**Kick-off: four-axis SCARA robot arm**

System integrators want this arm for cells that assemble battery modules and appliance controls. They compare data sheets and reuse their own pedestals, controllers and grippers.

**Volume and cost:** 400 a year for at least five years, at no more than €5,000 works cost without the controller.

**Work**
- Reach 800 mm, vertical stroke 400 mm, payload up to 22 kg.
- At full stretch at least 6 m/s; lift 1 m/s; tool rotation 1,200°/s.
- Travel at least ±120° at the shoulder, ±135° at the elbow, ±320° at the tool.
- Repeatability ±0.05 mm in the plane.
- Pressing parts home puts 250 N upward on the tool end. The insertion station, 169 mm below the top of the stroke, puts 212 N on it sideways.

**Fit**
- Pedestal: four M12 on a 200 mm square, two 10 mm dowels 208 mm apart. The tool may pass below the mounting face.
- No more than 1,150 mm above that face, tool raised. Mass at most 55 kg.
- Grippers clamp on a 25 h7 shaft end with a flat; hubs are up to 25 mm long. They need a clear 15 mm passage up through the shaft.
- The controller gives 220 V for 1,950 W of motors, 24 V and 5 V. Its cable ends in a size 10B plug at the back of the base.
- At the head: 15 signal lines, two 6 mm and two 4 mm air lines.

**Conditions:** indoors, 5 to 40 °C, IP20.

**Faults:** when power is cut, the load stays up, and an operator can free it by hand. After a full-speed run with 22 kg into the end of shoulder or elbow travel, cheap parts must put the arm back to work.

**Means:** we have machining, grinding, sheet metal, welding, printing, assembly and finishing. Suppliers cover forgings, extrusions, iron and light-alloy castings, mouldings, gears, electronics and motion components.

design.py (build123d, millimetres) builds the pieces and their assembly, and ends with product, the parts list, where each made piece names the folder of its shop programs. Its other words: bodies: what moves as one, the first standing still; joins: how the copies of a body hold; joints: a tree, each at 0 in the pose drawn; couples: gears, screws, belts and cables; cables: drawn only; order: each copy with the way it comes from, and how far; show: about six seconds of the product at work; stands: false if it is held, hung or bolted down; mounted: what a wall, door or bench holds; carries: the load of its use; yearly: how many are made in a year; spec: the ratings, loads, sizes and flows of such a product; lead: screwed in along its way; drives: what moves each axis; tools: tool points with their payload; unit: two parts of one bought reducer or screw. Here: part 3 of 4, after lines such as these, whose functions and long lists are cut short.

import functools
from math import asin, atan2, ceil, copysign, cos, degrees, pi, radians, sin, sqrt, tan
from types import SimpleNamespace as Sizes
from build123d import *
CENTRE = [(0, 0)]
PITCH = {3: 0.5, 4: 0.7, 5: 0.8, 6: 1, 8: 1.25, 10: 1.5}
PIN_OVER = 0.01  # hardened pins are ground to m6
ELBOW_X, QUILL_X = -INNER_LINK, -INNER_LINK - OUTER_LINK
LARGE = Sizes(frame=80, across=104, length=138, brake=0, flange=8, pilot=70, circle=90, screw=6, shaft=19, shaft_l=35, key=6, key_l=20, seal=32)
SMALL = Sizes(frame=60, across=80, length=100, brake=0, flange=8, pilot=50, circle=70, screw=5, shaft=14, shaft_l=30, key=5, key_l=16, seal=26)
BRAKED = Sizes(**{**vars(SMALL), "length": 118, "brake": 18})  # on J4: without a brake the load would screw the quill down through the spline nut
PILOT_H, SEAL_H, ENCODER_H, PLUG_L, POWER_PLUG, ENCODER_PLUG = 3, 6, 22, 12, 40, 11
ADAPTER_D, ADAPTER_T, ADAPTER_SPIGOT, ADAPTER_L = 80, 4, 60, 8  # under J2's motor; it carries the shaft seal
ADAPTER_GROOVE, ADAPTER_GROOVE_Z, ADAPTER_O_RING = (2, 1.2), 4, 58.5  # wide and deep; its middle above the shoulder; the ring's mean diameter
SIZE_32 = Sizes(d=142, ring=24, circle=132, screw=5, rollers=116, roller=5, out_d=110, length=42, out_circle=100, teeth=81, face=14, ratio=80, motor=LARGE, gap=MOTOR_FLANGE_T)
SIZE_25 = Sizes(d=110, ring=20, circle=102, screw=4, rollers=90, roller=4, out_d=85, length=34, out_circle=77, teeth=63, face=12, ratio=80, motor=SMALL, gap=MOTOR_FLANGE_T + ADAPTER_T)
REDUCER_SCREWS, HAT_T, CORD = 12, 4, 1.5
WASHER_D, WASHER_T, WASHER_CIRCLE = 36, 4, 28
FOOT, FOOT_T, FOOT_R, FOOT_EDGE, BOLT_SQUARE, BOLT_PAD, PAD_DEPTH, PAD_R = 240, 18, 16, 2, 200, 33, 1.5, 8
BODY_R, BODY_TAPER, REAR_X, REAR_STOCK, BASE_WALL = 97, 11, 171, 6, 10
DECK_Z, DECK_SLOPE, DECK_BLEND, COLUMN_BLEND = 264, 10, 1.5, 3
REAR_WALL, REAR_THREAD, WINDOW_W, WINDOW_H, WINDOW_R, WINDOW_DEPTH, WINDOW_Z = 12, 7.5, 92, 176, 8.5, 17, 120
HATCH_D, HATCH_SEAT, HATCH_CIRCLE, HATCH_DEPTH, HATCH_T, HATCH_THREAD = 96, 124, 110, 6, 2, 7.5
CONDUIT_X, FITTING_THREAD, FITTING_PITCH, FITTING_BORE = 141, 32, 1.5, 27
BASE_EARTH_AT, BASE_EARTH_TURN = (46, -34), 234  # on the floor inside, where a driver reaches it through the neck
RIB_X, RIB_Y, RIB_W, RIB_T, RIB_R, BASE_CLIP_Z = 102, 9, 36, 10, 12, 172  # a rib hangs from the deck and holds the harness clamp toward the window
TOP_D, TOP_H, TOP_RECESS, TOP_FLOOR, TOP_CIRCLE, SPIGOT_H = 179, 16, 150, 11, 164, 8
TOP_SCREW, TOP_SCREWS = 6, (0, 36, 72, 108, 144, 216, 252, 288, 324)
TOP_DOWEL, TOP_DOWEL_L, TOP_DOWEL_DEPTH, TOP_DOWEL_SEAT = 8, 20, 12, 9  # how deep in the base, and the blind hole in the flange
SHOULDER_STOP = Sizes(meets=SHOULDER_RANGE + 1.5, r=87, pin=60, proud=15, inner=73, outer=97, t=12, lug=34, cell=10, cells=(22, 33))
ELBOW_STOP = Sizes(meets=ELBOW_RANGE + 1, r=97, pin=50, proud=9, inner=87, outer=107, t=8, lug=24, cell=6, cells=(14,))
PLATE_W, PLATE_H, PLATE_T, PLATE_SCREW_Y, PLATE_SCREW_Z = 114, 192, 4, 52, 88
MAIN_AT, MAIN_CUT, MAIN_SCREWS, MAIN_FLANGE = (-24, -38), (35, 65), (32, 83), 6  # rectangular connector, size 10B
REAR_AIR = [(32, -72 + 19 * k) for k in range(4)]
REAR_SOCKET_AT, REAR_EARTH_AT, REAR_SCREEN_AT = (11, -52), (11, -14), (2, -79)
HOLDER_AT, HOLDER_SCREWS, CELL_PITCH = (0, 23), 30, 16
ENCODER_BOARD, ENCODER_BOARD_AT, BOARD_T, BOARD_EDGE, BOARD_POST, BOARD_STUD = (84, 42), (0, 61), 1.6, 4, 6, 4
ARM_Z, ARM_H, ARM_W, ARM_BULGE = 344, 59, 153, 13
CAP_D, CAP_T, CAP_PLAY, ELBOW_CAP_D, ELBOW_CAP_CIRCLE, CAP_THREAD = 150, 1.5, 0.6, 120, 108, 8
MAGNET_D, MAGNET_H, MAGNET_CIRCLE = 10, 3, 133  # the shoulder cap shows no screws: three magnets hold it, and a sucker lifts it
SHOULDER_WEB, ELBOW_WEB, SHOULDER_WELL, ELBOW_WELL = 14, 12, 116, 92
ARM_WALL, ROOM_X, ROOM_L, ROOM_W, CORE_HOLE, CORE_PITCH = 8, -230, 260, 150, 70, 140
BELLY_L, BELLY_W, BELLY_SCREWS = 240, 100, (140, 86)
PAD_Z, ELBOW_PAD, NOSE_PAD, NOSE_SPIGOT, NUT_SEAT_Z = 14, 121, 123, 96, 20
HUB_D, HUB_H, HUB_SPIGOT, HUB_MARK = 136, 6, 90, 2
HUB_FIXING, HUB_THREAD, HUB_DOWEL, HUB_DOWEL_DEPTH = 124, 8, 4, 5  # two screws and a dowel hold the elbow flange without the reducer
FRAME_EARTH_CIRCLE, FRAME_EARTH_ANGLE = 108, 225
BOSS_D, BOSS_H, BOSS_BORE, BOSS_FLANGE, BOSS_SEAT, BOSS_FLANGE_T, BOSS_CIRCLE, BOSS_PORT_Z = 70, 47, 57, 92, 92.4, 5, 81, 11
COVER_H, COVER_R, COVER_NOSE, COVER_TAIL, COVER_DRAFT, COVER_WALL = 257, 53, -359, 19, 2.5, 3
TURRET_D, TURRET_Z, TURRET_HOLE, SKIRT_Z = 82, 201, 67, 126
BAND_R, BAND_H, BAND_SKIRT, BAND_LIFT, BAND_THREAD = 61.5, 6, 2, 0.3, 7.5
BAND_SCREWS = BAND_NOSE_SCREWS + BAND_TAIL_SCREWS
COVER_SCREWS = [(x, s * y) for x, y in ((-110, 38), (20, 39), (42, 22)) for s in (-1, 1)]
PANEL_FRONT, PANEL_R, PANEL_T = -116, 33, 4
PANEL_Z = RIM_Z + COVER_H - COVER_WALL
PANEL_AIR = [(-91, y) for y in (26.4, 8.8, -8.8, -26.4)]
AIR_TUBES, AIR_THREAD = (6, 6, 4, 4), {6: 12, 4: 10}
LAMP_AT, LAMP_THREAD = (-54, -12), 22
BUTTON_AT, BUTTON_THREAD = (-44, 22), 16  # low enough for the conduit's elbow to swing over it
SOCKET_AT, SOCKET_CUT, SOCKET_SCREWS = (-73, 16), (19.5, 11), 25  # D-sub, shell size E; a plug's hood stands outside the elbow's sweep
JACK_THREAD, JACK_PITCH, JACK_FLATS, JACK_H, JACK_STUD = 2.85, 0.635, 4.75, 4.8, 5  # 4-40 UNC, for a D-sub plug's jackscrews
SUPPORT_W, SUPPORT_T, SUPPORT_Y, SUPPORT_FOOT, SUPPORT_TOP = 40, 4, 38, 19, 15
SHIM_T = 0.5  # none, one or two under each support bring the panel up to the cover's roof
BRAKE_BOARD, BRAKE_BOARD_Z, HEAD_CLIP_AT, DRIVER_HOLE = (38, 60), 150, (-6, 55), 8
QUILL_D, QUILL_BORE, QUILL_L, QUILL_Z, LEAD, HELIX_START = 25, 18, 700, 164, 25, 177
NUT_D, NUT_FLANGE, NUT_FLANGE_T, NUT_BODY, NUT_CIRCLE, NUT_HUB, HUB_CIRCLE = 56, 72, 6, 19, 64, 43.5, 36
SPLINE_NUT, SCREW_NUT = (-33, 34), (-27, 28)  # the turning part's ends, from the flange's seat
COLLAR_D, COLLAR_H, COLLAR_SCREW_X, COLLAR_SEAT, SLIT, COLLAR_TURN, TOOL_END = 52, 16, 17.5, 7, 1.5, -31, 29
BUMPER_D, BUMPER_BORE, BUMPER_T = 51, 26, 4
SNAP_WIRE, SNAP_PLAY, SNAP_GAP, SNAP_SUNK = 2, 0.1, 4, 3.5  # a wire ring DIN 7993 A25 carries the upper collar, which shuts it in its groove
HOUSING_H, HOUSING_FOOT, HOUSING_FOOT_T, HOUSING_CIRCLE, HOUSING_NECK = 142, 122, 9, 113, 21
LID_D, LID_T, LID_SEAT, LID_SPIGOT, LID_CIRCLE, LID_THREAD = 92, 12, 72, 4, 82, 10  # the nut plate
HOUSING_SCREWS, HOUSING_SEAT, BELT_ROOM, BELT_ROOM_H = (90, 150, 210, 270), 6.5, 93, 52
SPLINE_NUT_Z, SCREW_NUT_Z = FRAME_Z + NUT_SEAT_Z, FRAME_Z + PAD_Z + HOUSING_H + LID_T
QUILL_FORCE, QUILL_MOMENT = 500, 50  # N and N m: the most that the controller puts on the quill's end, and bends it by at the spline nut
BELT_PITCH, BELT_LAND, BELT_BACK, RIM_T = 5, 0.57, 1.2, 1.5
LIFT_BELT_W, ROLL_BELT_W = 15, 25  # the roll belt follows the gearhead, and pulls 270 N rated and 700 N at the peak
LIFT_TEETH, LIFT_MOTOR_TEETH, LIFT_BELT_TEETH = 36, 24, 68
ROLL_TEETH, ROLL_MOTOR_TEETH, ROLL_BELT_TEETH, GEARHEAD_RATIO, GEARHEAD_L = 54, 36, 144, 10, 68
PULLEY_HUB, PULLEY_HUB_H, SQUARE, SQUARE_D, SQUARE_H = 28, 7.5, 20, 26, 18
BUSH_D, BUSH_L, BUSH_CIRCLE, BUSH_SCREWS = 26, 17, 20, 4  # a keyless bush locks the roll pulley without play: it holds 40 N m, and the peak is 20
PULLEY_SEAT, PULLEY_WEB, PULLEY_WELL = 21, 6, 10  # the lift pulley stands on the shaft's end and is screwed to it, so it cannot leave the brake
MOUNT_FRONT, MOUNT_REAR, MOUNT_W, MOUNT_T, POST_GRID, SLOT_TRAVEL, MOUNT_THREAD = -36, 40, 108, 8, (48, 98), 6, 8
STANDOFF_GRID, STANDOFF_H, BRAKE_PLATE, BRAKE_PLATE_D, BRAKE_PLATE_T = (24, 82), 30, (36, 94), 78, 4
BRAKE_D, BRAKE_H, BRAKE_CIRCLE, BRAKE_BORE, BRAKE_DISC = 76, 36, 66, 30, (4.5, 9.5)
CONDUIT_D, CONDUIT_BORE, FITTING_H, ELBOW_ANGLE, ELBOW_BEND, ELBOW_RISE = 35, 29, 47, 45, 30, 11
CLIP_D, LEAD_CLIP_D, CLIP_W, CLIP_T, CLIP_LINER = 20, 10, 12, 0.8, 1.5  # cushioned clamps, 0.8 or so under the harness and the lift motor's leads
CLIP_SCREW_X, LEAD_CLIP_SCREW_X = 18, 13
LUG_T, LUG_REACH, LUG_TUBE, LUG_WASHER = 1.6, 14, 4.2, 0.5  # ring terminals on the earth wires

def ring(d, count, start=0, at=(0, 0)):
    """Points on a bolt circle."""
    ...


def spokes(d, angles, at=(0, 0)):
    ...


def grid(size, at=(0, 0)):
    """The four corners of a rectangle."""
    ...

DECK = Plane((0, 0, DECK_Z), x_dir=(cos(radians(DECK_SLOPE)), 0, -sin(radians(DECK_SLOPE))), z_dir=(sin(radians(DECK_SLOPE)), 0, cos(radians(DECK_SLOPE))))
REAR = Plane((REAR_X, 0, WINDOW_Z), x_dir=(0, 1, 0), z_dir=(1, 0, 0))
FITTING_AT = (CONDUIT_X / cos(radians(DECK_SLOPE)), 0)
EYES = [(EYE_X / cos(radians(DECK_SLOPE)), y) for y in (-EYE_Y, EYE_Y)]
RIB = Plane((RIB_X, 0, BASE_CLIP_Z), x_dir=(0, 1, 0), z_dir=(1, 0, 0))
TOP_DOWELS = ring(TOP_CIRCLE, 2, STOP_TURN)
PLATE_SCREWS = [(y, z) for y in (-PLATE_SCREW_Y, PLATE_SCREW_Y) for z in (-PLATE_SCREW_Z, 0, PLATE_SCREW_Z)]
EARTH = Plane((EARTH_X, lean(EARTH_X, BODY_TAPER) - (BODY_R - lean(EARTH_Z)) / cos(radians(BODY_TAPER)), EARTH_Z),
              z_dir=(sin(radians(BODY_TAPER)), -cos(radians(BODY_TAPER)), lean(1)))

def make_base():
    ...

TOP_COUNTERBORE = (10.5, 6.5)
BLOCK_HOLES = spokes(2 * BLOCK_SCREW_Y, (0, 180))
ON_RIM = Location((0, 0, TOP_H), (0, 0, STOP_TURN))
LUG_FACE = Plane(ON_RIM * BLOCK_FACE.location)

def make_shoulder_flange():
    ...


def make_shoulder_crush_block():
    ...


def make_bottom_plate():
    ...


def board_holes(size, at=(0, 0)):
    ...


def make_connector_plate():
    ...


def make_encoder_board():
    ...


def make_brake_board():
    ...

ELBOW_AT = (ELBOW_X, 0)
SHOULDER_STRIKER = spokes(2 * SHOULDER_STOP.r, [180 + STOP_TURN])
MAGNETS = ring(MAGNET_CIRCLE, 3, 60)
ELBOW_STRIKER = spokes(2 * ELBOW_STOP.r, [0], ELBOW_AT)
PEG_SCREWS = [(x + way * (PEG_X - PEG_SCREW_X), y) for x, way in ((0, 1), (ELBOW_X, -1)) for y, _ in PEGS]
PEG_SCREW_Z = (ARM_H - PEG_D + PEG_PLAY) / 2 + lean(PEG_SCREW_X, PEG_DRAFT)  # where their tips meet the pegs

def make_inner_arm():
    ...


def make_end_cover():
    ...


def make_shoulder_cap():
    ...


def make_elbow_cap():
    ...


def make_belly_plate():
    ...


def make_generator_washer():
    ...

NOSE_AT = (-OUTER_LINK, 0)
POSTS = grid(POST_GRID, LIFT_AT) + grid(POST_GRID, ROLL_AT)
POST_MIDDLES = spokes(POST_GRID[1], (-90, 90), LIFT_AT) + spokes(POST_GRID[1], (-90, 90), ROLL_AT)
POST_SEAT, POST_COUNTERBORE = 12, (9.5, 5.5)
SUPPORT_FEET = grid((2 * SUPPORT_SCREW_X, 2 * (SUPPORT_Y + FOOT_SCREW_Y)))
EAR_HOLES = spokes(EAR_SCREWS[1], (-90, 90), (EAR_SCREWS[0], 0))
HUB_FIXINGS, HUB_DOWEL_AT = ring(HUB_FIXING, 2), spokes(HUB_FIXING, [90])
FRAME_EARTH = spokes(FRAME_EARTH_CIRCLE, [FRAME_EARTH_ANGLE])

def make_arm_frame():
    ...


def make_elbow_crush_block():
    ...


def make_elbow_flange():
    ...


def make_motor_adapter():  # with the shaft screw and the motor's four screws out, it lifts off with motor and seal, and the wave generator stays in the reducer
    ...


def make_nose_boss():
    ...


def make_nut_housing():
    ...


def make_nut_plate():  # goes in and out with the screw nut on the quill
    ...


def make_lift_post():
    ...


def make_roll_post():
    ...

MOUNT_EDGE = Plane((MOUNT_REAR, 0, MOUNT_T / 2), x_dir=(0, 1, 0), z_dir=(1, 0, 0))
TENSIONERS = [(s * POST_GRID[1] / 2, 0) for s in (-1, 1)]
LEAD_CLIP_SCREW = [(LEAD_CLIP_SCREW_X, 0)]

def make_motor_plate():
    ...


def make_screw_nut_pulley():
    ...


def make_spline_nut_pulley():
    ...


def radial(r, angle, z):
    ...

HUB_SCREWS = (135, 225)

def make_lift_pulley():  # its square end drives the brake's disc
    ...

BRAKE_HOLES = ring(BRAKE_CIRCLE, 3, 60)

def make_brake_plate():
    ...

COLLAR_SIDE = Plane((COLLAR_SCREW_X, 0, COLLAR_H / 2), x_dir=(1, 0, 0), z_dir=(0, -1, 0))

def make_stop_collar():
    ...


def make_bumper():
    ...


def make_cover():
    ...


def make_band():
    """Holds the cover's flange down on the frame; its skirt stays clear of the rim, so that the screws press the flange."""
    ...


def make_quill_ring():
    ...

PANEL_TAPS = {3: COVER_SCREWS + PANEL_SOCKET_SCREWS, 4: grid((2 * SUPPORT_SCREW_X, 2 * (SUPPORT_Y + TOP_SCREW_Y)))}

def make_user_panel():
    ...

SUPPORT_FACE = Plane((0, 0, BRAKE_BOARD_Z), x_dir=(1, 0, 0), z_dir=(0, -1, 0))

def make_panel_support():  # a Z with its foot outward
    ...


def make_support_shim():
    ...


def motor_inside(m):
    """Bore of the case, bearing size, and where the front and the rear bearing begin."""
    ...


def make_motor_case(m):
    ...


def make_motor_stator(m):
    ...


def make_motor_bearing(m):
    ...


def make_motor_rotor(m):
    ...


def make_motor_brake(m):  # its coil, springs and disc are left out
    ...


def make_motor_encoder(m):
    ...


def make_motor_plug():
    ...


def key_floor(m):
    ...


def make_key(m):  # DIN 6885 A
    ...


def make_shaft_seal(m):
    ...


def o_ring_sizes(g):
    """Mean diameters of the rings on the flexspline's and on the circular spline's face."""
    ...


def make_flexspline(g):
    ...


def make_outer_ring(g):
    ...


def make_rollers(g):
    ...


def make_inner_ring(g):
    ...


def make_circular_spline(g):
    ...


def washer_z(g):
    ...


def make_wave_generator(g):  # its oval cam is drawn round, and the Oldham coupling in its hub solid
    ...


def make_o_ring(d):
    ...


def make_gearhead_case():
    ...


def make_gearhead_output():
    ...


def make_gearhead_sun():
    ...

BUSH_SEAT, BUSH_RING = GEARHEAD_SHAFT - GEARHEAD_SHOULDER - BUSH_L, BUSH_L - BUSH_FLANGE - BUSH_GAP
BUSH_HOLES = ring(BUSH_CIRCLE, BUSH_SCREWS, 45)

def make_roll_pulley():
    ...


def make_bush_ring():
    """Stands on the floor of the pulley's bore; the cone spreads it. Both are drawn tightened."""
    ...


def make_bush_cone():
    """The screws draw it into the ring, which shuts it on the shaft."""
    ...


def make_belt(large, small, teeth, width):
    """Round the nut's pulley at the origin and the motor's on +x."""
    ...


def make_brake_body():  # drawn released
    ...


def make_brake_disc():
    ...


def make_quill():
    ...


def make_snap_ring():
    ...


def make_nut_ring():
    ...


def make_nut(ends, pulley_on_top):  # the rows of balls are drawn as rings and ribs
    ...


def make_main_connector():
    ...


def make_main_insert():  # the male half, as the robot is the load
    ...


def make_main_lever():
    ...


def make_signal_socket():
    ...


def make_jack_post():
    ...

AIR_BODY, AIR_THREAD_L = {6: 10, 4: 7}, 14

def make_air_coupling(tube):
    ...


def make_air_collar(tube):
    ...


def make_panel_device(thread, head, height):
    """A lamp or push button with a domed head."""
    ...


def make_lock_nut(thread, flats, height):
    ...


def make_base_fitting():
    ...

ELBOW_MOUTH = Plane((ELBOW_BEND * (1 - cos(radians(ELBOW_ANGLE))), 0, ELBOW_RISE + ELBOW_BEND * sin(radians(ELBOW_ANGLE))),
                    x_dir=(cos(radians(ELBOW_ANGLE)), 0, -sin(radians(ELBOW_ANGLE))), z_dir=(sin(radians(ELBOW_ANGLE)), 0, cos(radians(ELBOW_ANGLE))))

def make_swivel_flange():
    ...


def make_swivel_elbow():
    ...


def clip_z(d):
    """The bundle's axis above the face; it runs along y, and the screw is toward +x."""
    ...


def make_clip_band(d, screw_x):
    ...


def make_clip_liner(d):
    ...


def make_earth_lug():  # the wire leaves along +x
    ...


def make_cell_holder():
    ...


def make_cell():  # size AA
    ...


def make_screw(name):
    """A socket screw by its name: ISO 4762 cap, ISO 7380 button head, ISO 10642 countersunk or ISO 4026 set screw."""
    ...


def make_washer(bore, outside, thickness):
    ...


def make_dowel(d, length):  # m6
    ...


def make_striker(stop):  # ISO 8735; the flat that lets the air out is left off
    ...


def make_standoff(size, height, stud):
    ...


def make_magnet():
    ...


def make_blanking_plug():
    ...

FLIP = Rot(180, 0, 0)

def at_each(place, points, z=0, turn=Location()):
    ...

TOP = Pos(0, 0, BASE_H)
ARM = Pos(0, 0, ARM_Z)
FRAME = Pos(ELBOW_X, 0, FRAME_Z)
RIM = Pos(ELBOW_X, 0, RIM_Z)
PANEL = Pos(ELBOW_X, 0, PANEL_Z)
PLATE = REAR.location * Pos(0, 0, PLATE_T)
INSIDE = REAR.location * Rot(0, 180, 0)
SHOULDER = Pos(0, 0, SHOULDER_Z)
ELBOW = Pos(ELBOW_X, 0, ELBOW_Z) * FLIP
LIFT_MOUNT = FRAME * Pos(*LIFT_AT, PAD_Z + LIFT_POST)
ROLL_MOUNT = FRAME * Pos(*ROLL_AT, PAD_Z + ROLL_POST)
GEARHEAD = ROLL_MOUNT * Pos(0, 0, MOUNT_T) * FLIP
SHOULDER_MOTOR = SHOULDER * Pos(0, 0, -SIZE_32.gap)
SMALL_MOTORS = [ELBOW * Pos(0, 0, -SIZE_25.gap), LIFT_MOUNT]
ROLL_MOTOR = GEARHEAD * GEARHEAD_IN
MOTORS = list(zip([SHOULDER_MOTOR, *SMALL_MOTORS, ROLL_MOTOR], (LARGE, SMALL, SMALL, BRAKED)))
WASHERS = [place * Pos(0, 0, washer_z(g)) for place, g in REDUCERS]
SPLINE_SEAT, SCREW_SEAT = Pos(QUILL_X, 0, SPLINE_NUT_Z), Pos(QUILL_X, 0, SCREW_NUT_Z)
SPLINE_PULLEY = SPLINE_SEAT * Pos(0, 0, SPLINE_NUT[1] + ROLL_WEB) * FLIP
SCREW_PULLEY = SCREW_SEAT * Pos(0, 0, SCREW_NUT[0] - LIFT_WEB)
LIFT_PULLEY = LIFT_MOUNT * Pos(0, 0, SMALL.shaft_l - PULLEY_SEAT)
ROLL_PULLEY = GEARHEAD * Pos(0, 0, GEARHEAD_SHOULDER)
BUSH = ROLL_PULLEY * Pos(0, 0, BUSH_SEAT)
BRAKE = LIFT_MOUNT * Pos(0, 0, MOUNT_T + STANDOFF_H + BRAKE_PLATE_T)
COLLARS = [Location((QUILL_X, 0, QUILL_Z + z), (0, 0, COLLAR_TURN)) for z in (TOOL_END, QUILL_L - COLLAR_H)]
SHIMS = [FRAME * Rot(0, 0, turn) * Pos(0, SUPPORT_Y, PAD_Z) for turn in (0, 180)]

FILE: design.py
SUPPORTS = [shim * Pos(0, 0, SHIM_T) for shim in SHIMS]
SUPPORT_BOARD = SUPPORTS[0] * SUPPORT_FACE.location
PLATE_BOARD = INSIDE * Pos(*ENCODER_BOARD_AT)
HOLDER = INSIDE * Pos(*HOLDER_AT)
MAIN = PLATE * Pos(*MAIN_AT)
SOCKETS = [PLATE * Pos(*REAR_SOCKET_AT) * Rot(0, 0, 90), PANEL * Pos(*SOCKET_AT) * Rot(0, 0, 90)]
COUPLINGS = {tube: [place * Pos(*at) for place, points in ((PLATE, REAR_AIR), (PANEL, PANEL_AIR)) for at, size in zip(points, AIR_TUBES) if size == tube] for tube in (6, 4)}
BASE_FITTING = DECK.location * Pos(*FITTING_AT)
SHOULDER_BLOCK, ELBOW_BLOCK = TOP * ON_RIM, FRAME * Rot(0, 180, 0)
BOLTS = at_each(Pos(0, 0, FOOT_T - PAD_DEPTH), grid((BOLT_SQUARE, BOLT_SQUARE)))
CLAMPS = [place for mount in (LIFT_MOUNT, ROLL_MOUNT) for place in at_each(mount, grid(POST_GRID), MOUNT_T)]
BOARD_POSTS = at_each(PLATE_BOARD, board_holes(ENCODER_BOARD)) + at_each(SUPPORT_BOARD, board_holes(BRAKE_BOARD))
CLIPS = [RIB.location, SUPPORTS[1] * SUPPORT_FACE.location * Pos(*HEAD_CLIP_AT)]
LEAD_CLIP = LIFT_MOUNT * MOUNT_EDGE.location
LUGS = [REAR.location * Pos(*REAR_EARTH_AT) * FLIP * Rot(0, 0, 90), Pos(*BASE_EARTH_AT, FOOT_T) * Rot(0, 0, BASE_EARTH_TURN), FRAME * Pos(*FRAME_EARTH[0], PAD_Z) * Rot(0, 0, FRAME_EARTH_ANGLE - 90),
        REAR.location * Pos(*REAR_SCREEN_AT) * FLIP * Rot(0, 0, -90)]  # plate, base, frame, and the motor cables' screens


def plugs(place, m):
    heights = [POWER_PLUG + m.brake, ENCODER_PLUG] + [ENCODER_H + m.brake / 2] * bool(m.brake)
    return [place * Pos(m.frame / 2, 0, z - m.length) for z in heights]


def bearings(place, m):
    return [place * Pos(0, 0, z) for z in motor_inside(m)[2:]]


def seal_place(place):
    return place * Pos(0, 0, PILOT_H + 1)


def o_rings(place, g):
    return place * Pos(0, 0, 0.39 * CORD), place * Pos(0, 0, g.length - 0.39 * CORD)


# Blackened cap screws are class 12.9, stainless ones A2-70. All that go into the drives, links and stops take medium threadlocker, the set screws a nylon patch.
SCREWS = {
    "Foot bolt": ("ISO4762 M12x21", [place * Pos(0, 0, 5) for place in BOLTS]),  # 40 long; the part that is in the table is left off
    "Earth screw": ("ISO7380 M4x6", [EARTH.location] + [lug * Pos(0, 0, LUG_T + LUG_WASHER) for lug in (LUGS[0], LUGS[3])]),
    "Lug screw": ("ISO7380 M4x8", [lug * Pos(0, 0, LUG_T + LUG_WASHER) for lug in LUGS[1:3]]),
    "Base clip screw": ("ISO7380 M5x10", [CLIPS[0] * Pos(CLIP_SCREW_X, 0, 2 * CLIP_T)]),
    "Head clip screw": ("ISO7380 M5x6", [CLIPS[1] * Pos(CLIP_SCREW_X, 0, 2 * CLIP_T)]),
    "Lead clip screw": ("ISO7380 M4x8", at_each(LEAD_CLIP, LEAD_CLIP_SCREW, 2 * CLIP_T)),
    "Bottom screw": ("ISO7380 M4x8", at_each(Location(), ring(HATCH_CIRCLE, 4, 45), HATCH_DEPTH - HATCH_T, FLIP)),
    "Plate screw": ("ISO7380 M4x10", at_each(PLATE, PLATE_SCREWS)),
    "Connector screw": ("ISO4762 M4x10", at_each(MAIN, grid(MAIN_SCREWS), MAIN_FLANGE)),
    "Holder screw": ("ISO7380 M3x5", at_each(HOLDER, spokes(HOLDER_SCREWS, (0, 180)), 2)),
    "Board screw": ("ISO7380 M3x5", [place * Pos(0, 0, BOARD_POST + BOARD_T) for place in BOARD_POSTS]),
    "Flange screw": ("ISO4762 M6x25", at_each(TOP, spokes(TOP_CIRCLE, TOP_SCREWS), TOP_H - TOP_COUNTERBORE[1])),

    "Large motor screw": ("ISO4762 M6x16", at_each(SHOULDER_MOTOR, ring(LARGE.circle, 4, 45), -LARGE.flange, FLIP)),
    "Elbow motor screw": ("ISO4762 M5x20", at_each(SMALL_MOTORS[0], ring(SMALL.circle, 4, 45), -SMALL.flange, FLIP)),
    "Small motor screw": ("ISO4762 M5x16", [place for motor in [LIFT_MOUNT, ROLL_MOTOR, GEARHEAD] for place in at_each(motor, ring(SMALL.circle, 4, 45), -SMALL.flange, FLIP)]),
    "Shoulder ring screw": ("ISO4762 M5x35", at_each(SHOULDER, ring(SIZE_32.circle, REDUCER_SCREWS), SIZE_32.ring)),
    "Shoulder output screw": ("ISO4762 M5x25", at_each(SHOULDER, ring(SIZE_32.out_circle, REDUCER_SCREWS), SIZE_32.length + SHOULDER_WEB)),
    "Elbow flange screw": ("ISO7380 M4x12", at_each(FRAME, HUB_FIXINGS, -HUB_H, FLIP)),
    "Elbow ring screw": ("ISO4762 M4x35", at_each(ELBOW, ring(SIZE_25.circle, REDUCER_SCREWS), SIZE_25.ring)),
    "Elbow output screw": ("ISO4762 M4x20", at_each(ELBOW, ring(SIZE_25.out_circle, REDUCER_SCREWS), SIZE_25.length + ELBOW_WEB)),
    "Washer screw": ("ISO4762 M3x10", [place for washer in WASHERS for place in at_each(washer, ring(WASHER_CIRCLE, 3, 60), WASHER_T)]),
    "Shaft screw": ("ISO4762 M5x12", [washer * Pos(0, 0, WASHER_T) for washer in WASHERS]),
    "Shoulder block screw": ("ISO4762 M6x20", at_each(TOP * LUG_FACE.location, BLOCK_HOLES)),
    "Elbow block screw": ("ISO10642 M4x16", at_each(ELBOW_BLOCK, EAR_HOLES, ELBOW_STOP.t)),
    "Peg screw": ("ISO4026 M4x8", at_each(ARM, PEG_SCREWS, PEG_SCREW_Z - 8, FLIP)),
    "Cap screw": ("ISO7380 M3x8", at_each(ARM, ring(ELBOW_CAP_CIRCLE, 4, 45, ELBOW_AT) + grid(BELLY_SCREWS, (ROOM_X, 0)), 0, FLIP)),
    "Boss screw": ("ISO4762 M4x16", at_each(FRAME, ring(BOSS_CIRCLE, 4, 45, NOSE_AT), 0, FLIP)),
    "Nut screw": ("ISO4762 M4x16", [place for nut in (SPLINE_SEAT, SCREW_SEAT) for place in at_each(nut, ring(NUT_CIRCLE, 6), NUT_FLANGE_T)]),
    "Spline pulley screw": ("ISO4762 M5x16", at_each(SPLINE_PULLEY, ring(HUB_CIRCLE, 4), 0, FLIP)),
    "Screw pulley screw": ("ISO4762 M5x20", at_each(SCREW_PULLEY, ring(HUB_CIRCLE, 4), 0, FLIP)),
    "Housing screw": ("ISO4762 M5x20", at_each(FRAME, spokes(HOUSING_CIRCLE, HOUSING_SCREWS, NOSE_AT), PAD_Z + HOUSING_FOOT_T)),
    "Nut plate screw": ("ISO4762 M5x20", at_each(SCREW_SEAT, ring(LID_CIRCLE, 4))),
    "Post screw": ("ISO4762 M5x20", at_each(FRAME, POSTS, POST_COUNTERBORE[1], FLIP)),
    "Clamp screw": ("ISO4762 M5x20", [place * Pos(0, 0, 1) for place in CLAMPS]),
    "Tension screw": ("ISO4026 M4x12", [place for mount in (LIFT_MOUNT, ROLL_MOUNT) for place in at_each(mount * MOUNT_EDGE.location, TENSIONERS, POST_GRID[0] / 2 + 2.5 + 12 - MOUNT_REAR)]),
    "Hub screw": ("ISO4026 M4x6", [LIFT_PULLEY * radial(SMALL.shaft / 2 + 6, angle, PULLEY_HUB_H / 2).location for angle in HUB_SCREWS]),
    "Lift pulley screw": ("ISO4762 M5x16", [LIFT_PULLEY * Pos(0, 0, PULLEY_SEAT + PULLEY_WEB)]),
    "Bush screw": ("ISO4762 M3x12", at_each(BUSH, BUSH_HOLES, BUSH_L)),
    "Brake plate screw": ("ISO4762 M4x10", at_each(BRAKE, grid(STANDOFF_GRID))),
    "Brake screw": ("ISO4762 M4x40", at_each(BRAKE, BRAKE_HOLES, BRAKE_H)),
    "Collar screw": ("ISO4762 M5x20", [collar * COLLAR_SIDE.location * Pos(0, 0, COLLAR_SEAT) for collar in COLLARS]),
    "Support screw": ("ISO4762 M5x16", at_each(FRAME, SUPPORT_FEET, PAD_Z + SHIM_T + SUPPORT_T)),
    "Panel screw": ("ISO7380 M4x8", at_each(PANEL, PANEL_TAPS[4], -PANEL_T - SUPPORT_T, FLIP)),
    "Cover screw": ("ISO7380 M3x6", at_each(RIM, COVER_SCREWS, COVER_H)),
    "Band screw": ("ISO7380 M3x12", at_each(RIM, BAND_SCREWS, BAND_LIFT + BAND_H)),
}


def each(places, piece):
    return [place * piece for place in places]


def screws(name):
    return each(SCREWS[name][1], make_screw(SCREWS[name][0]))


if __name__ == "__main__":
    assembly = Compound(children=[
        Location() * make_base(),  # Base-1
        TOP * make_shoulder_flange(),  # Shoulder flange-1
        Pos(0, 0, HATCH_DEPTH - HATCH_T) * make_bottom_plate(),  # Bottom plate-1
        REAR.location * make_connector_plate(),  # Connector plate-1
        PLATE_BOARD * Pos(0, 0, BOARD_POST) * make_encoder_board(),  # Encoder board-1
        ARM * make_inner_arm(),  # Inner arm-1
        *each([ARM * Pos(0, 0, ARM_H / 2), ARM * Pos(ELBOW_X, 0, ARM_H / 2) * Rot(0, 0, 180)], make_end_cover()),  # End cover
        ARM * Pos(0, 0, ARM_H - CAP_T) * make_shoulder_cap(),  # Shoulder cap-1
        ARM * Pos(*ELBOW_AT) * make_elbow_cap(),  # Elbow cap-1
        ARM * Pos(ROOM_X, 0) * make_belly_plate(),  # Belly plate-1
        *each(WASHERS, make_generator_washer()),  # Generator washer
        SHOULDER_BLOCK * make_shoulder_crush_block(),  # Shoulder crush block-1
        ELBOW_BLOCK * make_elbow_crush_block(),  # Elbow crush block-1
        FRAME * make_arm_frame(),  # Arm frame-1
        FRAME * FLIP * make_elbow_flange(),  # Elbow flange-1
        SMALL_MOTORS[0] * make_motor_adapter(),  # Motor adapter-1
        FRAME * Pos(*NOSE_AT) * make_nose_boss(),  # Nose boss-1
        FRAME * Pos(*NOSE_AT, PAD_Z) * make_nut_housing(),  # Nut housing-1
        SCREW_SEAT * Pos(0, 0, -LID_T) * make_nut_plate(),  # Nut plate-1
        *each(at_each(FRAME, POST_MIDDLES[:2], PAD_Z), make_lift_post()),  # Lift post
        *each(at_each(FRAME, POST_MIDDLES[2:], PAD_Z), make_roll_post()),  # Roll post
        *each([LIFT_MOUNT, ROLL_MOUNT], make_motor_plate()),  # Motor plate
        SCREW_PULLEY * make_screw_nut_pulley(),  # Screw nut pulley-1
        SPLINE_PULLEY * make_spline_nut_pulley(),  # Spline nut pulley-1
        LIFT_PULLEY * make_lift_pulley(),  # Lift pulley-1
        BRAKE * Pos(0, 0, -BRAKE_PLATE_T) * make_brake_plate(),  # Brake plate-1
        *each(COLLARS, make_stop_collar()),  # Stop collar
        *each([COLLARS[0] * Pos(0, 0, COLLAR_H), COLLARS[1] * Pos(0, 0, -BUMPER_T)], make_bumper()),  # Bumper
        *each(SUPPORTS, make_panel_support()),  # Panel support
        *each(SHIMS, make_support_shim()),  # Support shim
        SUPPORT_BOARD * Pos(0, 0, BOARD_POST) * make_brake_board(),  # Brake board-1
        PANEL * Pos(0, 0, -PANEL_T) * make_user_panel(),  # User panel-1
        RIM * make_cover(),  # Cover-1
        RIM * Pos(0, 0, BAND_LIFT) * make_band(),  # Band-1
        RIM * Pos(*NOSE_AT, TURRET_Z) * make_quill_ring(),  # Quill ring-1
        SHOULDER_MOTOR * make_motor_case(LARGE),  # Large motor case-1
        SHOULDER_MOTOR * make_motor_stator(LARGE),  # Large motor stator-1
        SHOULDER_MOTOR * make_motor_rotor(LARGE),  # Large motor rotor-1
        SHOULDER_MOTOR * make_motor_encoder(LARGE),  # Large motor encoder-1
        *each(bearings(SHOULDER_MOTOR, LARGE), make_motor_bearing(LARGE)),  # Large motor bearing
        *each(plugs(SHOULDER_MOTOR, LARGE), make_motor_plug()),  # Large motor plug
        SHOULDER_MOTOR * key_floor(LARGE).location * make_key(LARGE),  # Large key-1
        seal_place(SHOULDER_MOTOR) * make_shaft_seal(LARGE),  # Shoulder seal-1
        *each(SMALL_MOTORS, make_motor_case(SMALL)),  # Small motor case
        *each(SMALL_MOTORS, make_motor_stator(SMALL)),  # Small motor stator
        *each(SMALL_MOTORS, make_motor_rotor(SMALL)),  # Small motor rotor
        *each(SMALL_MOTORS, make_motor_encoder(SMALL)),  # Small motor encoder
        *each([p for motor in SMALL_MOTORS for p in bearings(motor, SMALL)], make_motor_bearing(SMALL)),  # Small motor bearing
        *each([p for motor in SMALL_MOTORS for p in plugs(motor, SMALL)], make_motor_plug()),  # Small motor plug
        *each([motor * key_floor(SMALL).location for motor in [*SMALL_MOTORS, ROLL_MOTOR]], make_key(SMALL)),  # Small key
        seal_place(SMALL_MOTORS[0]) * make_shaft_seal(SMALL),  # Elbow seal-1
        SMALL_MOTORS[0] * Pos(0, 0, ADAPTER_T + ADAPTER_GROOVE_Z) * make_o_ring(ADAPTER_O_RING),  # Adapter O-ring-1
        ROLL_MOTOR * make_motor_case(BRAKED),  # Roll motor case-1
        ROLL_MOTOR * make_motor_stator(BRAKED),  # Roll motor stator-1
        ROLL_MOTOR * make_motor_rotor(BRAKED),  # Roll motor rotor-1
        ROLL_MOTOR * make_motor_brake(BRAKED),  # Roll motor brake-1
        ROLL_MOTOR * make_motor_encoder(BRAKED),  # Roll motor encoder-1
        *each(bearings(ROLL_MOTOR, BRAKED), make_motor_bearing(BRAKED)),  # Roll motor bearing
        *each(plugs(ROLL_MOTOR, BRAKED), make_motor_plug()),  # Roll motor plug
        SHOULDER * make_flexspline(SIZE_32),  # Shoulder flexspline-1
        SHOULDER * make_outer_ring(SIZE_32),  # Shoulder outer ring-1
        SHOULDER * make_rollers(SIZE_32),  # Shoulder rollers-1
        SHOULDER * make_inner_ring(SIZE_32),  # Shoulder inner ring-1
        SHOULDER * make_circular_spline(SIZE_32),  # Shoulder circular spline-1
        SHOULDER * make_wave_generator(SIZE_32),  # Shoulder wave generator-1
        o_rings(SHOULDER, SIZE_32)[0] * make_o_ring(o_ring_sizes(SIZE_32)[0]),  # Shoulder input O-ring-1
        o_rings(SHOULDER, SIZE_32)[1] * make_o_ring(o_ring_sizes(SIZE_32)[1]),  # Shoulder output O-ring-1
        ELBOW * make_flexspline(SIZE_25),  # Elbow flexspline-1
        ELBOW * make_outer_ring(SIZE_25),  # Elbow outer ring-1
        ELBOW * make_rollers(SIZE_25),  # Elbow rollers-1
        ELBOW * make_inner_ring(SIZE_25),  # Elbow inner ring-1
        ELBOW * make_circular_spline(SIZE_25),  # Elbow circular spline-1
        ELBOW * make_wave_generator(SIZE_25),  # Elbow wave generator-1
        o_rings(ELBOW, SIZE_25)[0] * make_o_ring(o_ring_sizes(SIZE_25)[0]),  # Elbow input O-ring-1
        o_rings(ELBOW, SIZE_25)[1] * make_o_ring(o_ring_sizes(SIZE_25)[1]),  # Elbow output O-ring-1
        GEARHEAD * make_gearhead_case(),  # Gearhead case-1
        GEARHEAD * make_gearhead_output(),  # Gearhead output-1
        GEARHEAD * Rot(0, 0, 45) * make_gearhead_sun(),  # Gearhead sun-1
        ROLL_PULLEY * make_roll_pulley(),  # Roll pulley-1
        BUSH * make_bush_ring(),  # Bush ring-1
        BUSH * make_bush_cone(),  # Bush cone-1
        SCREW_PULLEY * Pos(0, 0, 0.5) * make_belt(LIFT_TEETH, LIFT_MOTOR_TEETH, LIFT_BELT_TEETH, LIFT_BELT_W),  # Lift belt-1
        SPLINE_PULLEY * Pos(0, 0, 0.5) * make_belt(ROLL_TEETH, ROLL_MOTOR_TEETH, ROLL_BELT_TEETH, ROLL_BELT_W),  # Roll belt-1
        BRAKE * make_brake_body(),  # Brake body-1
        BRAKE * make_brake_disc(),  # Brake disc-1
        Pos(QUILL_X, 0, QUILL_Z) * make_quill(),  # Quill-1
        COLLARS[1] * Pos(0, 0, COLLAR_H - SNAP_SUNK) * make_snap_ring(),  # Snap ring-1
        *each([SPLINE_SEAT, SCREW_SEAT], make_nut_ring()),  # Nut bearing ring
        SPLINE_SEAT * make_nut(SPLINE_NUT, True),  # Spline nut-1
        SCREW_SEAT * make_nut(SCREW_NUT, False),  # Screw nut-1
        MAIN * make_main_connector(),  # Main connector-1
        MAIN * make_main_insert(),  # Main insert-1
        *each([MAIN, MAIN * Rot(0, 0, 180)], make_main_lever()),  # Main lever
        *each(SOCKETS, make_signal_socket()),  # Signal socket
        *each([place for socket in SOCKETS for place in at_each(socket, ring(SOCKET_SCREWS, 2), 1)], make_jack_post()),  # Jack post
        *each(COUPLINGS[6], make_air_coupling(6)),  # Large air coupling
        *each(COUPLINGS[6], make_air_collar(6)),  # Large air collar
        *each(COUPLINGS[4], make_air_coupling(4)),  # Small air coupling
        *each(COUPLINGS[4], make_air_collar(4)),  # Small air collar
        PANEL * Pos(*LAMP_AT) * make_panel_device(LAMP_THREAD, 28, 11),  # Lamp-1
        PANEL * Pos(*LAMP_AT, -PANEL_T) * FLIP * make_lock_nut(LAMP_THREAD, 25, 3),  # Lamp nut-1
        PANEL * Pos(*BUTTON_AT) * make_panel_device(BUTTON_THREAD, 19, 6),  # Brake button-1
        PANEL * Pos(*BUTTON_AT, -PANEL_T) * FLIP * make_lock_nut(BUTTON_THREAD, 19, 2.5),  # Button nut-1
        BASE_FITTING * make_base_fitting(),  # Conduit fitting-1
        PANEL * make_swivel_flange(),  # Swivel flange-1
        PANEL * make_swivel_elbow(),  # Swivel elbow-1
        PANEL * Pos(0, 0, -PANEL_T) * FLIP * make_lock_nut(FITTING_THREAD, 36, 4),  # Swivel nut-1
        *each(CLIPS, make_clip_band(CLIP_D, CLIP_SCREW_X)),  # Harness clip
        *each(CLIPS, make_clip_liner(CLIP_D)),  # Harness clip liner
        LEAD_CLIP * make_clip_band(LEAD_CLIP_D, LEAD_CLIP_SCREW_X),  # Lead clip-1
        LEAD_CLIP * make_clip_liner(LEAD_CLIP_D),  # Lead clip liner-1
        *each(LUGS, make_earth_lug()),  # Earth lug
        *each([lug * Pos(0, 0, LUG_T) for lug in LUGS], make_washer(4.3, 8, LUG_WASHER)),  # Lug washer
        *each(at_each(ARM, MAGNETS, ARM_H - CAP_T - MAGNET_H), make_magnet()),  # Cap magnet
        HOLDER * make_cell_holder(),  # Cell holder-1
        *each([HOLDER * Pos(-25.25, s * CELL_PITCH / 2, 9.5) * Rot(0, 90, 0) for s in (-1, 1)], make_cell()),  # Cell
        *each(at_each(DECK.location, EYES), make_blanking_plug()),  # Blanking plug
        *each(BOARD_POSTS, make_standoff(3, BOARD_POST, BOARD_STUD)),  # Board standoff
        *each(at_each(LIFT_MOUNT, grid(STANDOFF_GRID), MOUNT_T), make_standoff(4, STANDOFF_H, 8)),  # Brake standoff
        ARM * Pos(*SHOULDER_STRIKER[0], SHOULDER_STOP.pin - SHOULDER_STOP.proud) * FLIP * make_striker(SHOULDER_STOP),  # Shoulder striker-1
        ARM * Pos(*ELBOW_STRIKER[0], ARM_H + ELBOW_STOP.proud - ELBOW_STOP.pin) * make_striker(ELBOW_STOP),  # Elbow striker-1
        *each(at_each(TOP, TOP_DOWELS, -TOP_DOWEL_DEPTH), make_dowel(TOP_DOWEL + PIN_OVER, TOP_DOWEL_L)),  # Shoulder dowel
        FRAME * Pos(*HUB_DOWEL_AT[0], -HUB_DOWEL_DEPTH) * make_dowel(HUB_DOWEL, 2 * HUB_DOWEL_DEPTH),  # Elbow dowel-1
        *each(BOLTS, make_washer(13, 24, 2.5)),  # Foot washer
        *each([place * Pos(0, 0, 2.5) for place in BOLTS], make_washer(12.2, 21.1, 2.5)),  # Spring washer
        *each(CLAMPS, make_washer(5.3, 10, 1)),  # Clamp washer
        *screws("Foot bolt"),  # Foot bolt
        *screws("Earth screw"),  # Earth screw
        *screws("Lug screw"),  # Lug screw
        *screws("Base clip screw"),  # Base clip screw
        *screws("Head clip screw"),  # Head clip screw
        *screws("Lead clip screw"),  # Lead clip screw
        *screws("Bottom screw"),  # Bottom screw
        *screws("Plate screw"),  # Plate screw
        *screws("Connector screw"),  # Connector screw
        *screws("Holder screw"),  # Holder screw
        *screws("Board screw"),  # Board screw
        *screws("Flange screw"),  # Flange screw
        *screws("Large motor screw"),  # Large motor screw
        *screws("Elbow motor screw"),  # Elbow motor screw
        *screws("Small motor screw"),  # Small motor screw
        *screws("Shoulder ring screw"),  # Shoulder ring screw
        *screws("Shoulder output screw"),  # Shoulder output screw
        *screws("Elbow flange screw"),  # Elbow flange screw
        *screws("Elbow ring screw"),  # Elbow ring screw
        *screws("Elbow output screw"),  # Elbow output screw
        *screws("Washer screw"),  # Washer screw
        *screws("Shaft screw"),  # Shaft screw
        *screws("Shoulder block screw"),  # Shoulder block screw
        *screws("Elbow block screw"),  # Elbow block screw
        *screws("Peg screw"),  # Peg screw
        *screws("Cap screw"),  # Cap screw
        *screws("Boss screw"),  # Boss screw
        *screws("Nut screw"),  # Nut screw
        *screws("Spline pulley screw"),  # Spline pulley screw
        *screws("Screw pulley screw"),  # Screw pulley screw
        *screws("Housing screw"),  # Housing screw
        *screws("Nut plate screw"),  # Nut plate screw
        *screws("Post screw"),  # Post screw
        *screws("Clamp screw"),  # Clamp screw
        *screws("Tension screw"),  # Tension screw
        *screws("Hub screw"),  # Hub screw
        *screws("Lift pulley screw"),  # Lift pulley screw
        *screws("Bush screw"),  # Bush screw
        *screws("Brake plate screw"),  # Brake plate screw
        *screws("Brake screw"),  # Brake screw
        *screws("Collar screw"),  # Collar screw
        *screws("Support screw"),  # Support screw
        *screws("Panel screw"),  # Panel screw
        *screws("Cover screw"),  # Cover screw
        *screws("Band screw"),  # Band screw
    ])


# ---------------------------------------------------------------- the product

def side_force(lift):
    """The most that the controller lets the payload pull sideways, in N, by how far the quill stands out of the spline nut."""
    return min(QUILL_FORCE, round(1000 * QUILL_MOMENT / (SPLINE_NUT_Z + SPLINE_NUT[0] - QUILL_Z - lift)))


def made(material, finish, *names):
    return {name: {"folder": name.lower().replace(" ", "_"), "material": material, "finish": finish} for name in names}


def bought(name, material, finish, grams, threads=None, **more):
    return {"bought": name, "material": material, "finish": finish, "grams": grams, **({"threads": threads} if threads else {}), **more}


def threads(points, d, z0, z1, male=False, pitch=None):
    return [{"male": male, "d": d, "pitch": pitch or PITCH[d], "from": [x, y, z0], "to": [x, y, z1]} for x, y in points]


def motor_pieces(size, m, name, grams):
    case, stator, rotor, encoder, bearing = grams
    return {f"{size} motor case": bought(name, "aluminium", "black paint", case),
            f"{size} motor stator": bought(name, "electrical steel and copper", "copper", stator),
            f"{size} motor rotor": bought(name, "steel and magnets", "bright steel", rotor, threads(CENTRE, 5, m.shaft_l, m.shaft_l - 11)),
            f"{size} motor encoder": bought(name, "PBT", "dark grey plastic", encoder),
            f"{size} motor bearing": bought(name, "bearing steel", "bright steel", bearing),
            f"{size} motor plug": bought(name, "PA6", "black plastic", 10),
            **({f"{size} motor brake": bought(name, "steel and copper", "black paint", 380)} if m.brake else
               {f"{size} key": bought(f"parallel key DIN6885 A {m.key} x {m.key} x {m.key_l}, steel C45", "steel C45", "bright steel", m.key ** 2 * m.key_l / 135)})}


def reducer_pieces(joint, g, name, grams):
    hat, outer, rollers, inner, spline, generator = grams
    return {f"{joint} flexspline": bought(name, "alloy steel", "bright steel", hat),
            f"{joint} outer ring": bought(name, "bearing steel", "bright steel", outer),
            f"{joint} rollers": bought(name, "bearing steel", "chrome", rollers),
            f"{joint} inner ring": bought(name, "bearing steel", "bright steel", inner),
            f"{joint} circular spline": bought(name, "cast iron", "grey steel", spline, threads(ring(g.out_circle, REDUCER_SCREWS), g.screw, g.length, g.length - g.face + 1)),
            f"{joint} wave generator": bought(name, "bearing steel", "bright steel", generator, threads(ring(WASHER_CIRCLE, 3, 60), 3, washer_z(g), washer_z(g) - 8)),
            f"{joint} seal": bought(f"rotary shaft seal {g.motor.shaft} x {g.motor.seal} x {SEAL_H}, type A, nbr", "rubber NBR", "black rubber", 4),
            **{f"{joint} {side} O-ring": {"bought": f"ORING {d - CORD:g}x{CORD}"} for side, d in zip(("input", "output"), o_ring_sizes(g))}}


def copies(name, *span):
    """Names of copies: all of a screw's, or those from one number to another."""
    first, last = (span[0], span[-1]) if span else (1, len(SCREWS[name][1]))
    return [f"{name}-{k}" for k in range(first, last + 1)]


def one(*names):
    return [f"{name}-1" for name in names]


def motor(size, k, *parts):
    return [f"{size} motor {part}-{k}" for part in ("case", "stator", "encoder", *parts)] + copies(f"{size} motor bearing", 2 * k - 1, 2 * k) + copies(f"{size} motor plug", 2 * k - 1, 2 * k)


def reducer(joint):
    return one(*[f"{joint} {part}" for part in ("flexspline", "outer ring", "rollers", "inner ring", "circular spline")])


ABOVE, BELOW, BEHIND, AHEAD = (0, 0, 1), (0, 0, -1), (1, 0, 0), (-1, 0, 0)


def put(names, way=ABOVE, travel=40):
    return {"put": names, "from": [round(v, 4) for v in way], "travel": travel}


def way_of(place, local=ABOVE):
    return (place * Pos(*local)).position - place.position


def singly(name, *span):
    """Screws that each go in along their own axis."""
    return [put([copy], way_of(SCREWS[name][1][int(copy.rpartition("-")[2]) - 1]), 25) for copy in copies(name, *span)]


def on_shaft(k, way):
    """The washer holds a wave generator on its motor's shaft."""
    return [put([f"Generator washer-{k}"], way), put(copies("Washer screw", 3 * k - 2, 3 * k) + [f"Shaft screw-{k}"], way)]


def on_flange(joint, parts, way):
    """A reducer's parts go on between their two O-rings."""
    return [put(one(f"{joint} input O-ring"), way), put(parts, way, 60), put(copies(f"{joint} ring screw"), way, 45), put(one(f"{joint} output O-ring"), way)]


def earthed(k, screw, way):
    return [put([name], way, 15) for name in (f"Earth lug-{k}", f"Lug washer-{k}", screw)]


def air_couplings(first, way):
    return [put([f"{size} air coupling-{k}", f"{size} air collar-{k}"], way, 25) for size in ("Large", "Small") for k in (first, first + 1)]


# The conduit's centre line from the base to the elbow: body, x, z, and its heading from +x
MOUTH = PANEL * ELBOW_MOUTH.location
TIP = (BASE_FITTING * Pos(0, 0, FITTING_H - 20)).position
CONDUIT = [("base", TIP.X, TIP.Z, 90 - DECK_SLOPE), ("base", 156, 420, 97), ("base", 79, 629, 123), ("inner arm", -141, 811, 160),
           ("swivel", *[tuple((MOUTH * Pos(0, 0, 5)).position)[i] for i in (0, 2)], 270 - ELBOW_ANGLE)]
UNDER_DECK = (BASE_FITTING * Pos(0, 0, -BASE_WALL - 2)).position
LOOP_X, LOOP_R = 33, 27


def along(path, out=0, side=0):
    """A path in the arm's middle plane, shifted outward and sideways."""
    return [[body, [x + out * sin(radians(a)), side, z - out * cos(radians(a))], [cos(radians(a)), 0, sin(radians(a))]] for body, x, z, a in path]


def stations(body, *rows):
    return [[body, list(point), list(way)] for point, way in rows]


def cable(d, finish, *parts):
    return {"d": d, "finish": finish, "through": sum(parts, [])}

def through_conduit(out, side):
    """One lay of the harness, from under the base's deck to under the panel. It twists over the conduit's whole length, and is drawn twisting at the swivel"""
    path = [("base", UNDER_DECK.X, UNDER_DECK.Z, 90 - DECK_SLOPE), *CONDUIT, ("swivel", ELBOW_X, PANEL_Z + ELBOW_RISE, 270), ("outer arm", ELBOW_X, PANEL_Z - 10, 270)]
    return along(path, out, side)


def harness(r, angle):
    """A lead or tube by its place in the bundle, which both clips squeeze and which spreads in the conduit. The loop in the base lets the connector plate come out with its leads on.
    The motor cables lie on one side and the encoder cables on the other, with the tubes between them."""
    out, side = spokes(2 * r, [angle])[0]
    floor, clip, rise = FOOT_T + clip_z(CLIP_D), (CLIPS[1] * Pos(0, 0, clip_z(CLIP_D))).position, RIB_X + clip_z(CLIP_D)
    loop = [("base", LOOP_X, floor + 2 * LOOP_R, 180), ("base", LOOP_X - LOOP_R, floor + LOOP_R, 270), ("base", LOOP_X, floor, 0), ("base", rise - 42, floor, 0), ("base", rise, floor + 42, 90),
            *[("base", rise, BASE_CLIP_Z + z, 90) for z in (-CLIP_W / 2, CLIP_W / 2)]]
    grip = [["outer arm", [clip.X - out, clip.Y + side, clip.Z + z], BELOW] for z in (CLIP_W / 2, -CLIP_W / 2)]
    return along(loop, out, side) + through_conduit(1.25 * out, 1.25 * side) + grip


def base(*rows):
    return stations("base", *rows)


def head(*rows):
    """Places in the head: x from J2, y, and z from the floor."""
    return stations("outer arm", *[((ELBOW_X + x, y, z), way) for (x, y, z), way in rows])


def from_plate(at, depth):
    return base(((REAR_X + PLATE_T - depth, at[0], WINDOW_Z + at[1]), AHEAD))


def from_main(across, up):
    return from_plate((MAIN_AT[0] + across, MAIN_AT[1] + up), 18)


def on_board(socket, way):
    return base(((REAR_X - BOARD_POST - BOARD_T, -socket[0], WINDOW_Z + ENCODER_BOARD_AT[1] + socket[1]), way))


def from_board(k):
    """From an encoder's socket, down and past the rising harness."""
    y = -ENCODER_SOCKETS[k][0]
    return on_board(ENCODER_SOCKETS[k], AHEAD) + base(((140, y, 150), BELOW), ((110, copysign(24, y), 108), AHEAD))


def into(place, body="outer arm"):
    """The end of a lead, against the place's +x."""
    return stations(body, (place.position, way_of(place, AHEAD)))


def into_motor(k, which):
    return into(plugs(*MOTORS[k])[which] * Pos(PLUG_L, 0, 0), "outer arm" if k else "base")


def into_lug(k):
    return into(LUGS[k] * Pos(LUG_REACH, 0, LUG_TUBE / 2), "outer arm" if k == 2 else "base")


def brake_socket(name, way=-1):
    return stations("outer arm", ((SUPPORT_BOARD * Pos(*BRAKE_SOCKETS[name], BOARD_POST + BOARD_T)).position, (0, way, 0)))


def in_lead_clip(y):
    """Down through the clamp that keeps the lift motor's leads in the middle of the roll belt's loop."""
    return stations("outer arm", *[((LEAD_CLIP * Pos(y, z, clip_z(LEAD_CLIP_D))).position, BELOW) for z in (CLIP_W / 2, -CLIP_W / 2)])


def air_tube(k, lay):
    x, y = PANEL_AIR[k]
    return cable(AIR_TUBES[k], "black plastic" if k < 2 else "#2f7fd8 plastic", from_plate(REAR_AIR[k], AIR_THREAD_L), base(((100, 32, 72 + 8 * k), AHEAD)), harness(*lay),
                 head(((-16, y / 3 - 14, 600 - 5 * k), (-1, 0.3, 0)), ((-38, y * 0.6, 630), ABOVE), ((x + 20, y, PANEL_Z - 34), AHEAD), ((x, y, PANEL_Z - AIR_THREAD_L), ABOVE)))


ENCODER_SOCKETS = [(x, -4) for x in (-27, -9, 9, 27)]
TRUNK_SOCKET, CELL_SOCKET = (-20, 10), (10, 10)
BRAKE_SOCKETS = {"supply": (0, 15), "button": (0, 5), "lamp": (0, -5), "lift": (0, -15), "roll": (0, -24)}
POWER, SIGNAL, PE = "orange rubber", "grey rubber", "green rubber"
SILVER, DELTA_BLUE = "#c4c5c8 paint", "#0a7ae0 plastic"
STRAIN_WAVE = "strain wave reducer, hat unit with crossed roller bearing and Oldham hub, size {}, {} to 1, {} N m"
SERVO = "AC servomotor {} W, 220 V, {} A, {} N m at 3000 rpm, {} frame, 24-bit absolute encoder, with plugs"
GEAR = f"planetary gearbox, size 60, {GEARHEAD_RATIO} to 1, 15 N m, plain output shaft, bearings for 1500 N radial"
SPLINE = f"ball screw spline {QUILL_D} x {LEAD}, hollow, {QUILL_L} long, with two rotary nuts"
HOLDING = f"spring-applied brake 2 N m, 24 V 15 W, {BRAKE_D} x {BRAKE_H}, with flange, for a {SQUARE} square hub"
HOUSING_10B = "rectangular connector, size 10B, male insert with 42 pins and earth, 250 V 10 A, with two levers"
SWIVEL = "conduit elbow NW 29, 45 deg, on a swivel flange M32 x 1.5"
P_CLIP = "cushioned cable clamp DIN 3016, form D, {} x {}, hole 5.3"
LOCKING_BUSH = f"keyless locking bush {SMALL.shaft} x {BUSH_D}, self-centring, four M3, 40 N m"
PULL_DOWEL = "hardened and ground pull dowel {} m6 x {}, steel, ISO 8735, with an air flat"
LAMP, BUTTON = "pilot lamp 22 mm, LED, 24 V 20 mA", "panel push button 16 mm, momentary, 24 V 3 A"
UNION = "push-in bulkhead union for {} mm tube, 10 bar"

product = {
    "name": "SCARA robot, 800 mm reach, 22 kg",
    "yearly": 400,
    "pieces": {
        **made("aluminium A356", SILVER, "Base", "Inner arm", "Arm frame"),  # the foundry delivers all four castings in T6
        **made("aluminium A356", "aluminium", "Nut housing"),
        **made("aluminium 6061-T6", "anodised aluminium", "Shoulder flange", "Elbow flange", "Motor adapter", "Nose boss", "Nut plate", "Motor plate", "Screw nut pulley", "Spline nut pulley", "Lift pulley"),
        **made("aluminium 6061-T6", "aluminium", "Lift post", "Roll post"),
        **made("aluminium 5052-H32", "#adaeb1 paint", "Elbow cap", "Belly plate"),
        **made("steel DC01", "#adaeb1 paint", "Shoulder cap"),
        **made("steel DC01", "zinc steel", "Bottom plate", "Support shim"),
        **made("mild steel S235", "zinc steel", "Connector plate", "Brake plate", "Panel support"),
        **made("mild steel S235", "#232327 paint", "User panel"),
        **made("free-cutting steel 11SMnPb30", "zinc steel", "Generator washer"),
        **made("stainless steel 303", "stainless steel", "Stop collar"),
        **made("rubber NBR", "#b39a5e rubber", "Bumper"),
        **made("aluminium 1050-H14", "aluminium", "Shoulder crush block", "Elbow crush block"),
        **made("ABS V0", "#f6f6f6 plastic", "Cover"),
        **made("ABS", DELTA_BLUE, "Band", "Quill ring"),
        **made("ABS", SILVER, "End cover"),
        **made("FR4", "green plastic", "Encoder board", "Brake board"),
        **motor_pieces("Large", LARGE, SERVO.format(750, 4.3, 2.39, LARGE.frame), (720, 1250, 780, 130, 50)),
        **motor_pieces("Small", SMALL, SERVO.format(400, 2.4, 1.27, SMALL.frame), (330, 520, 300, 80, 40)),
        **motor_pieces("Roll", BRAKED, SERVO.format(400, 2.4, 1.27, BRAKED.frame) + " and a holding brake 1.3 N m, 24 V 7 W", (330, 520, 320, 80, 40)),
        **reducer_pieces("Shoulder", SIZE_32, STRAIN_WAVE.format(32, SIZE_32.ratio, 118), (300, 730, 60, 800, 420, 480)),
        **reducer_pieces("Elbow", SIZE_25, STRAIN_WAVE.format(25, SIZE_25.ratio, 82) + ", high-torque type", (180, 340, 30, 340, 210, 260)),
        "Gearhead case": bought(GEAR, "aluminium and steel", "grey steel", 640, threads(ring(SMALL.circle, 4), SMALL.screw, -GEARHEAD_L, 12 - GEARHEAD_L)),
        "Gearhead output": bought(GEAR, "alloy steel", "bright steel", 240),
        "Gearhead sun": bought(GEAR, "alloy steel", "bright steel", 80),
        "Roll pulley": bought(f"timing pulley HTD 5M, {ROLL_MOTOR_TEETH} teeth, {ROLL_BELT_W} mm belt, bore {SMALL.shaft}, with a seat of {BUSH_D} for a keyless bush", "aluminium 6061", "aluminium", 175),
        "Bush ring": bought(LOCKING_BUSH, "steel C45", "bright steel", 27, threads(BUSH_HOLES, 3, BUSH_RING, 0)),
        "Bush cone": bought(LOCKING_BUSH, "steel C45", "bright steel", 14),
        "Adapter O-ring": {"bought": f"ORING {ADAPTER_O_RING - CORD:g}x{CORD}"},
        **{f"{axis} belt": bought(f"timing belt round-tooth 5 mm, {width} wide, endless, {teeth * BELT_PITCH} long, {teeth} teeth, high torque", "rubber", "black rubber", teeth * width / 60, flexible=True)
           for axis, teeth, width in (("Lift", LIFT_BELT_TEETH, LIFT_BELT_W), ("Roll", ROLL_BELT_TEETH, ROLL_BELT_W))},
        "Brake body": bought(HOLDING, "mild steel S235", "zinc steel", 740),
        "Brake disc": bought(HOLDING, "friction lining", "dark brown plastic", 25),
        "Quill": bought(SPLINE, "bearing steel", "bright steel", 1200),
        "Snap ring": bought("round wire snap ring DIN 7993 A25, on a shaft 25, wire 2", "spring steel", "steel, oiled", 1.83),
        "Nut bearing ring": bought(SPLINE, "bearing steel", "bright steel", 185),
        "Spline nut": bought(SPLINE, "bearing steel", "grey steel", 440, threads(ring(HUB_CIRCLE, 4), 5, SPLINE_NUT[1], SPLINE_NUT[1] - 11)),
        "Screw nut": bought(SPLINE, "bearing steel", "grey steel", 370, threads(ring(HUB_CIRCLE, 4), 5, SCREW_NUT[0], SCREW_NUT[0] + 9.5)),
        "Main connector": bought(HOUSING_10B, "die-cast aluminium", "grey paint", 130),
        "Main insert": bought(HOUSING_10B, "PC", "light grey plastic", 90),
        "Main lever": bought(HOUSING_10B, "steel", "zinc steel", 22),
        "Signal socket": bought("D-sub socket, shell size E, 15 contacts", "steel and PBT", "nickel", 8),
        "Jack post": bought("D-sub jack post, M3 male, 4-40 UNC female", "brass", "nickel", 0.9, threads(CENTRE, 3, 0, -JACK_STUD, True) + threads(CENTRE, JACK_THREAD, JACK_H, 1, False, JACK_PITCH)),
        **{f"{size} air coupling": bought(UNION.format(tube), "brass", "brass", 3 * tube, threads(CENTRE, AIR_THREAD[tube], 0, -AIR_THREAD_L, True, 1)) for size, tube in (("Large", 6), ("Small", 4))},
        "Large air collar": bought(UNION.format(6), "acetal", "black plastic", 0.3),
        "Small air collar": bought(UNION.format(4), "acetal", "#2f7fd8 plastic", 0.2),
        "Lamp": bought(LAMP, "PC", "#c9c3e6 plastic", 16, threads(CENTRE, LAMP_THREAD, 0, -14, True, 1)),
        "Lamp nut": bought("thin panel nut M22x1, hexagon 25, 3 thick, brass", "brass", "nickel", 4, threads(CENTRE, LAMP_THREAD, 0, 3, False, 1)),
        "Brake button": bought(BUTTON, "PC", "black plastic", 12, threads(CENTRE, BUTTON_THREAD, 0, -14, True, 1)),
        "Button nut": bought("hex lock nut M16x1, 19 across flats, 2.5 high", "brass", "nickel", 2, threads(CENTRE, BUTTON_THREAD, 0, 2.5, False, 1)),
        "Conduit fitting": bought("conduit fitting NW 29, straight, M32 x 1.5", "PA6", "black plastic", 50, threads(CENTRE, FITTING_THREAD, 0, -BASE_WALL, True, FITTING_PITCH)),
        "Swivel flange": bought(SWIVEL, "PA6", "black plastic", 18, threads(CENTRE, FITTING_THREAD, 0, -9, True, FITTING_PITCH)),
        "Swivel elbow": bought(SWIVEL, "PA6", "black plastic", 58),
        "Swivel nut": bought("hex lock nut M32x1.5, 36 across flats, 4 high", "brass", "nickel", 11, threads(CENTRE, FITTING_THREAD, 0, 4, False, FITTING_PITCH)),
        "Harness clip": bought(P_CLIP.format(CLIP_D, CLIP_W), "steel", "zinc steel", 7.7),
        "Harness clip liner": bought(P_CLIP.format(CLIP_D, CLIP_W), "rubber", "black rubber", 2.1),
        "Lead clip": bought(P_CLIP.format(LEAD_CLIP_D, CLIP_W), "steel", "zinc steel", 4.8),
        "Lead clip liner": bought(P_CLIP.format(LEAD_CLIP_D, CLIP_W), "rubber", "black rubber", 1.1),
        "Earth lug": bought("bare ring terminal 2.5 mm2, M4", "copper", "tin", 1.2),
        "Lug washer": bought("serrated lock washer M4, DIN 6798 A, 4.3 x 8 x 0.5", "spring steel", "zinc steel", 0.15),
        "Cap magnet": {"bought": f"MAGNET {MAGNET_D}x{MAGNET_H}"},
        "Cell holder": bought("battery holder 2 x AA, a lead from each cell, with plug", "PP", "black plastic", 10),
        "Cell": bought("lithium cell ER14505, 3.6 V, size AA", "steel", "purple plastic", 18),
        "Blanking plug": bought("nylon blanking screw M8", "PA6", "white plastic", 0.7, threads(CENTRE, 8, 0, -8, True)),
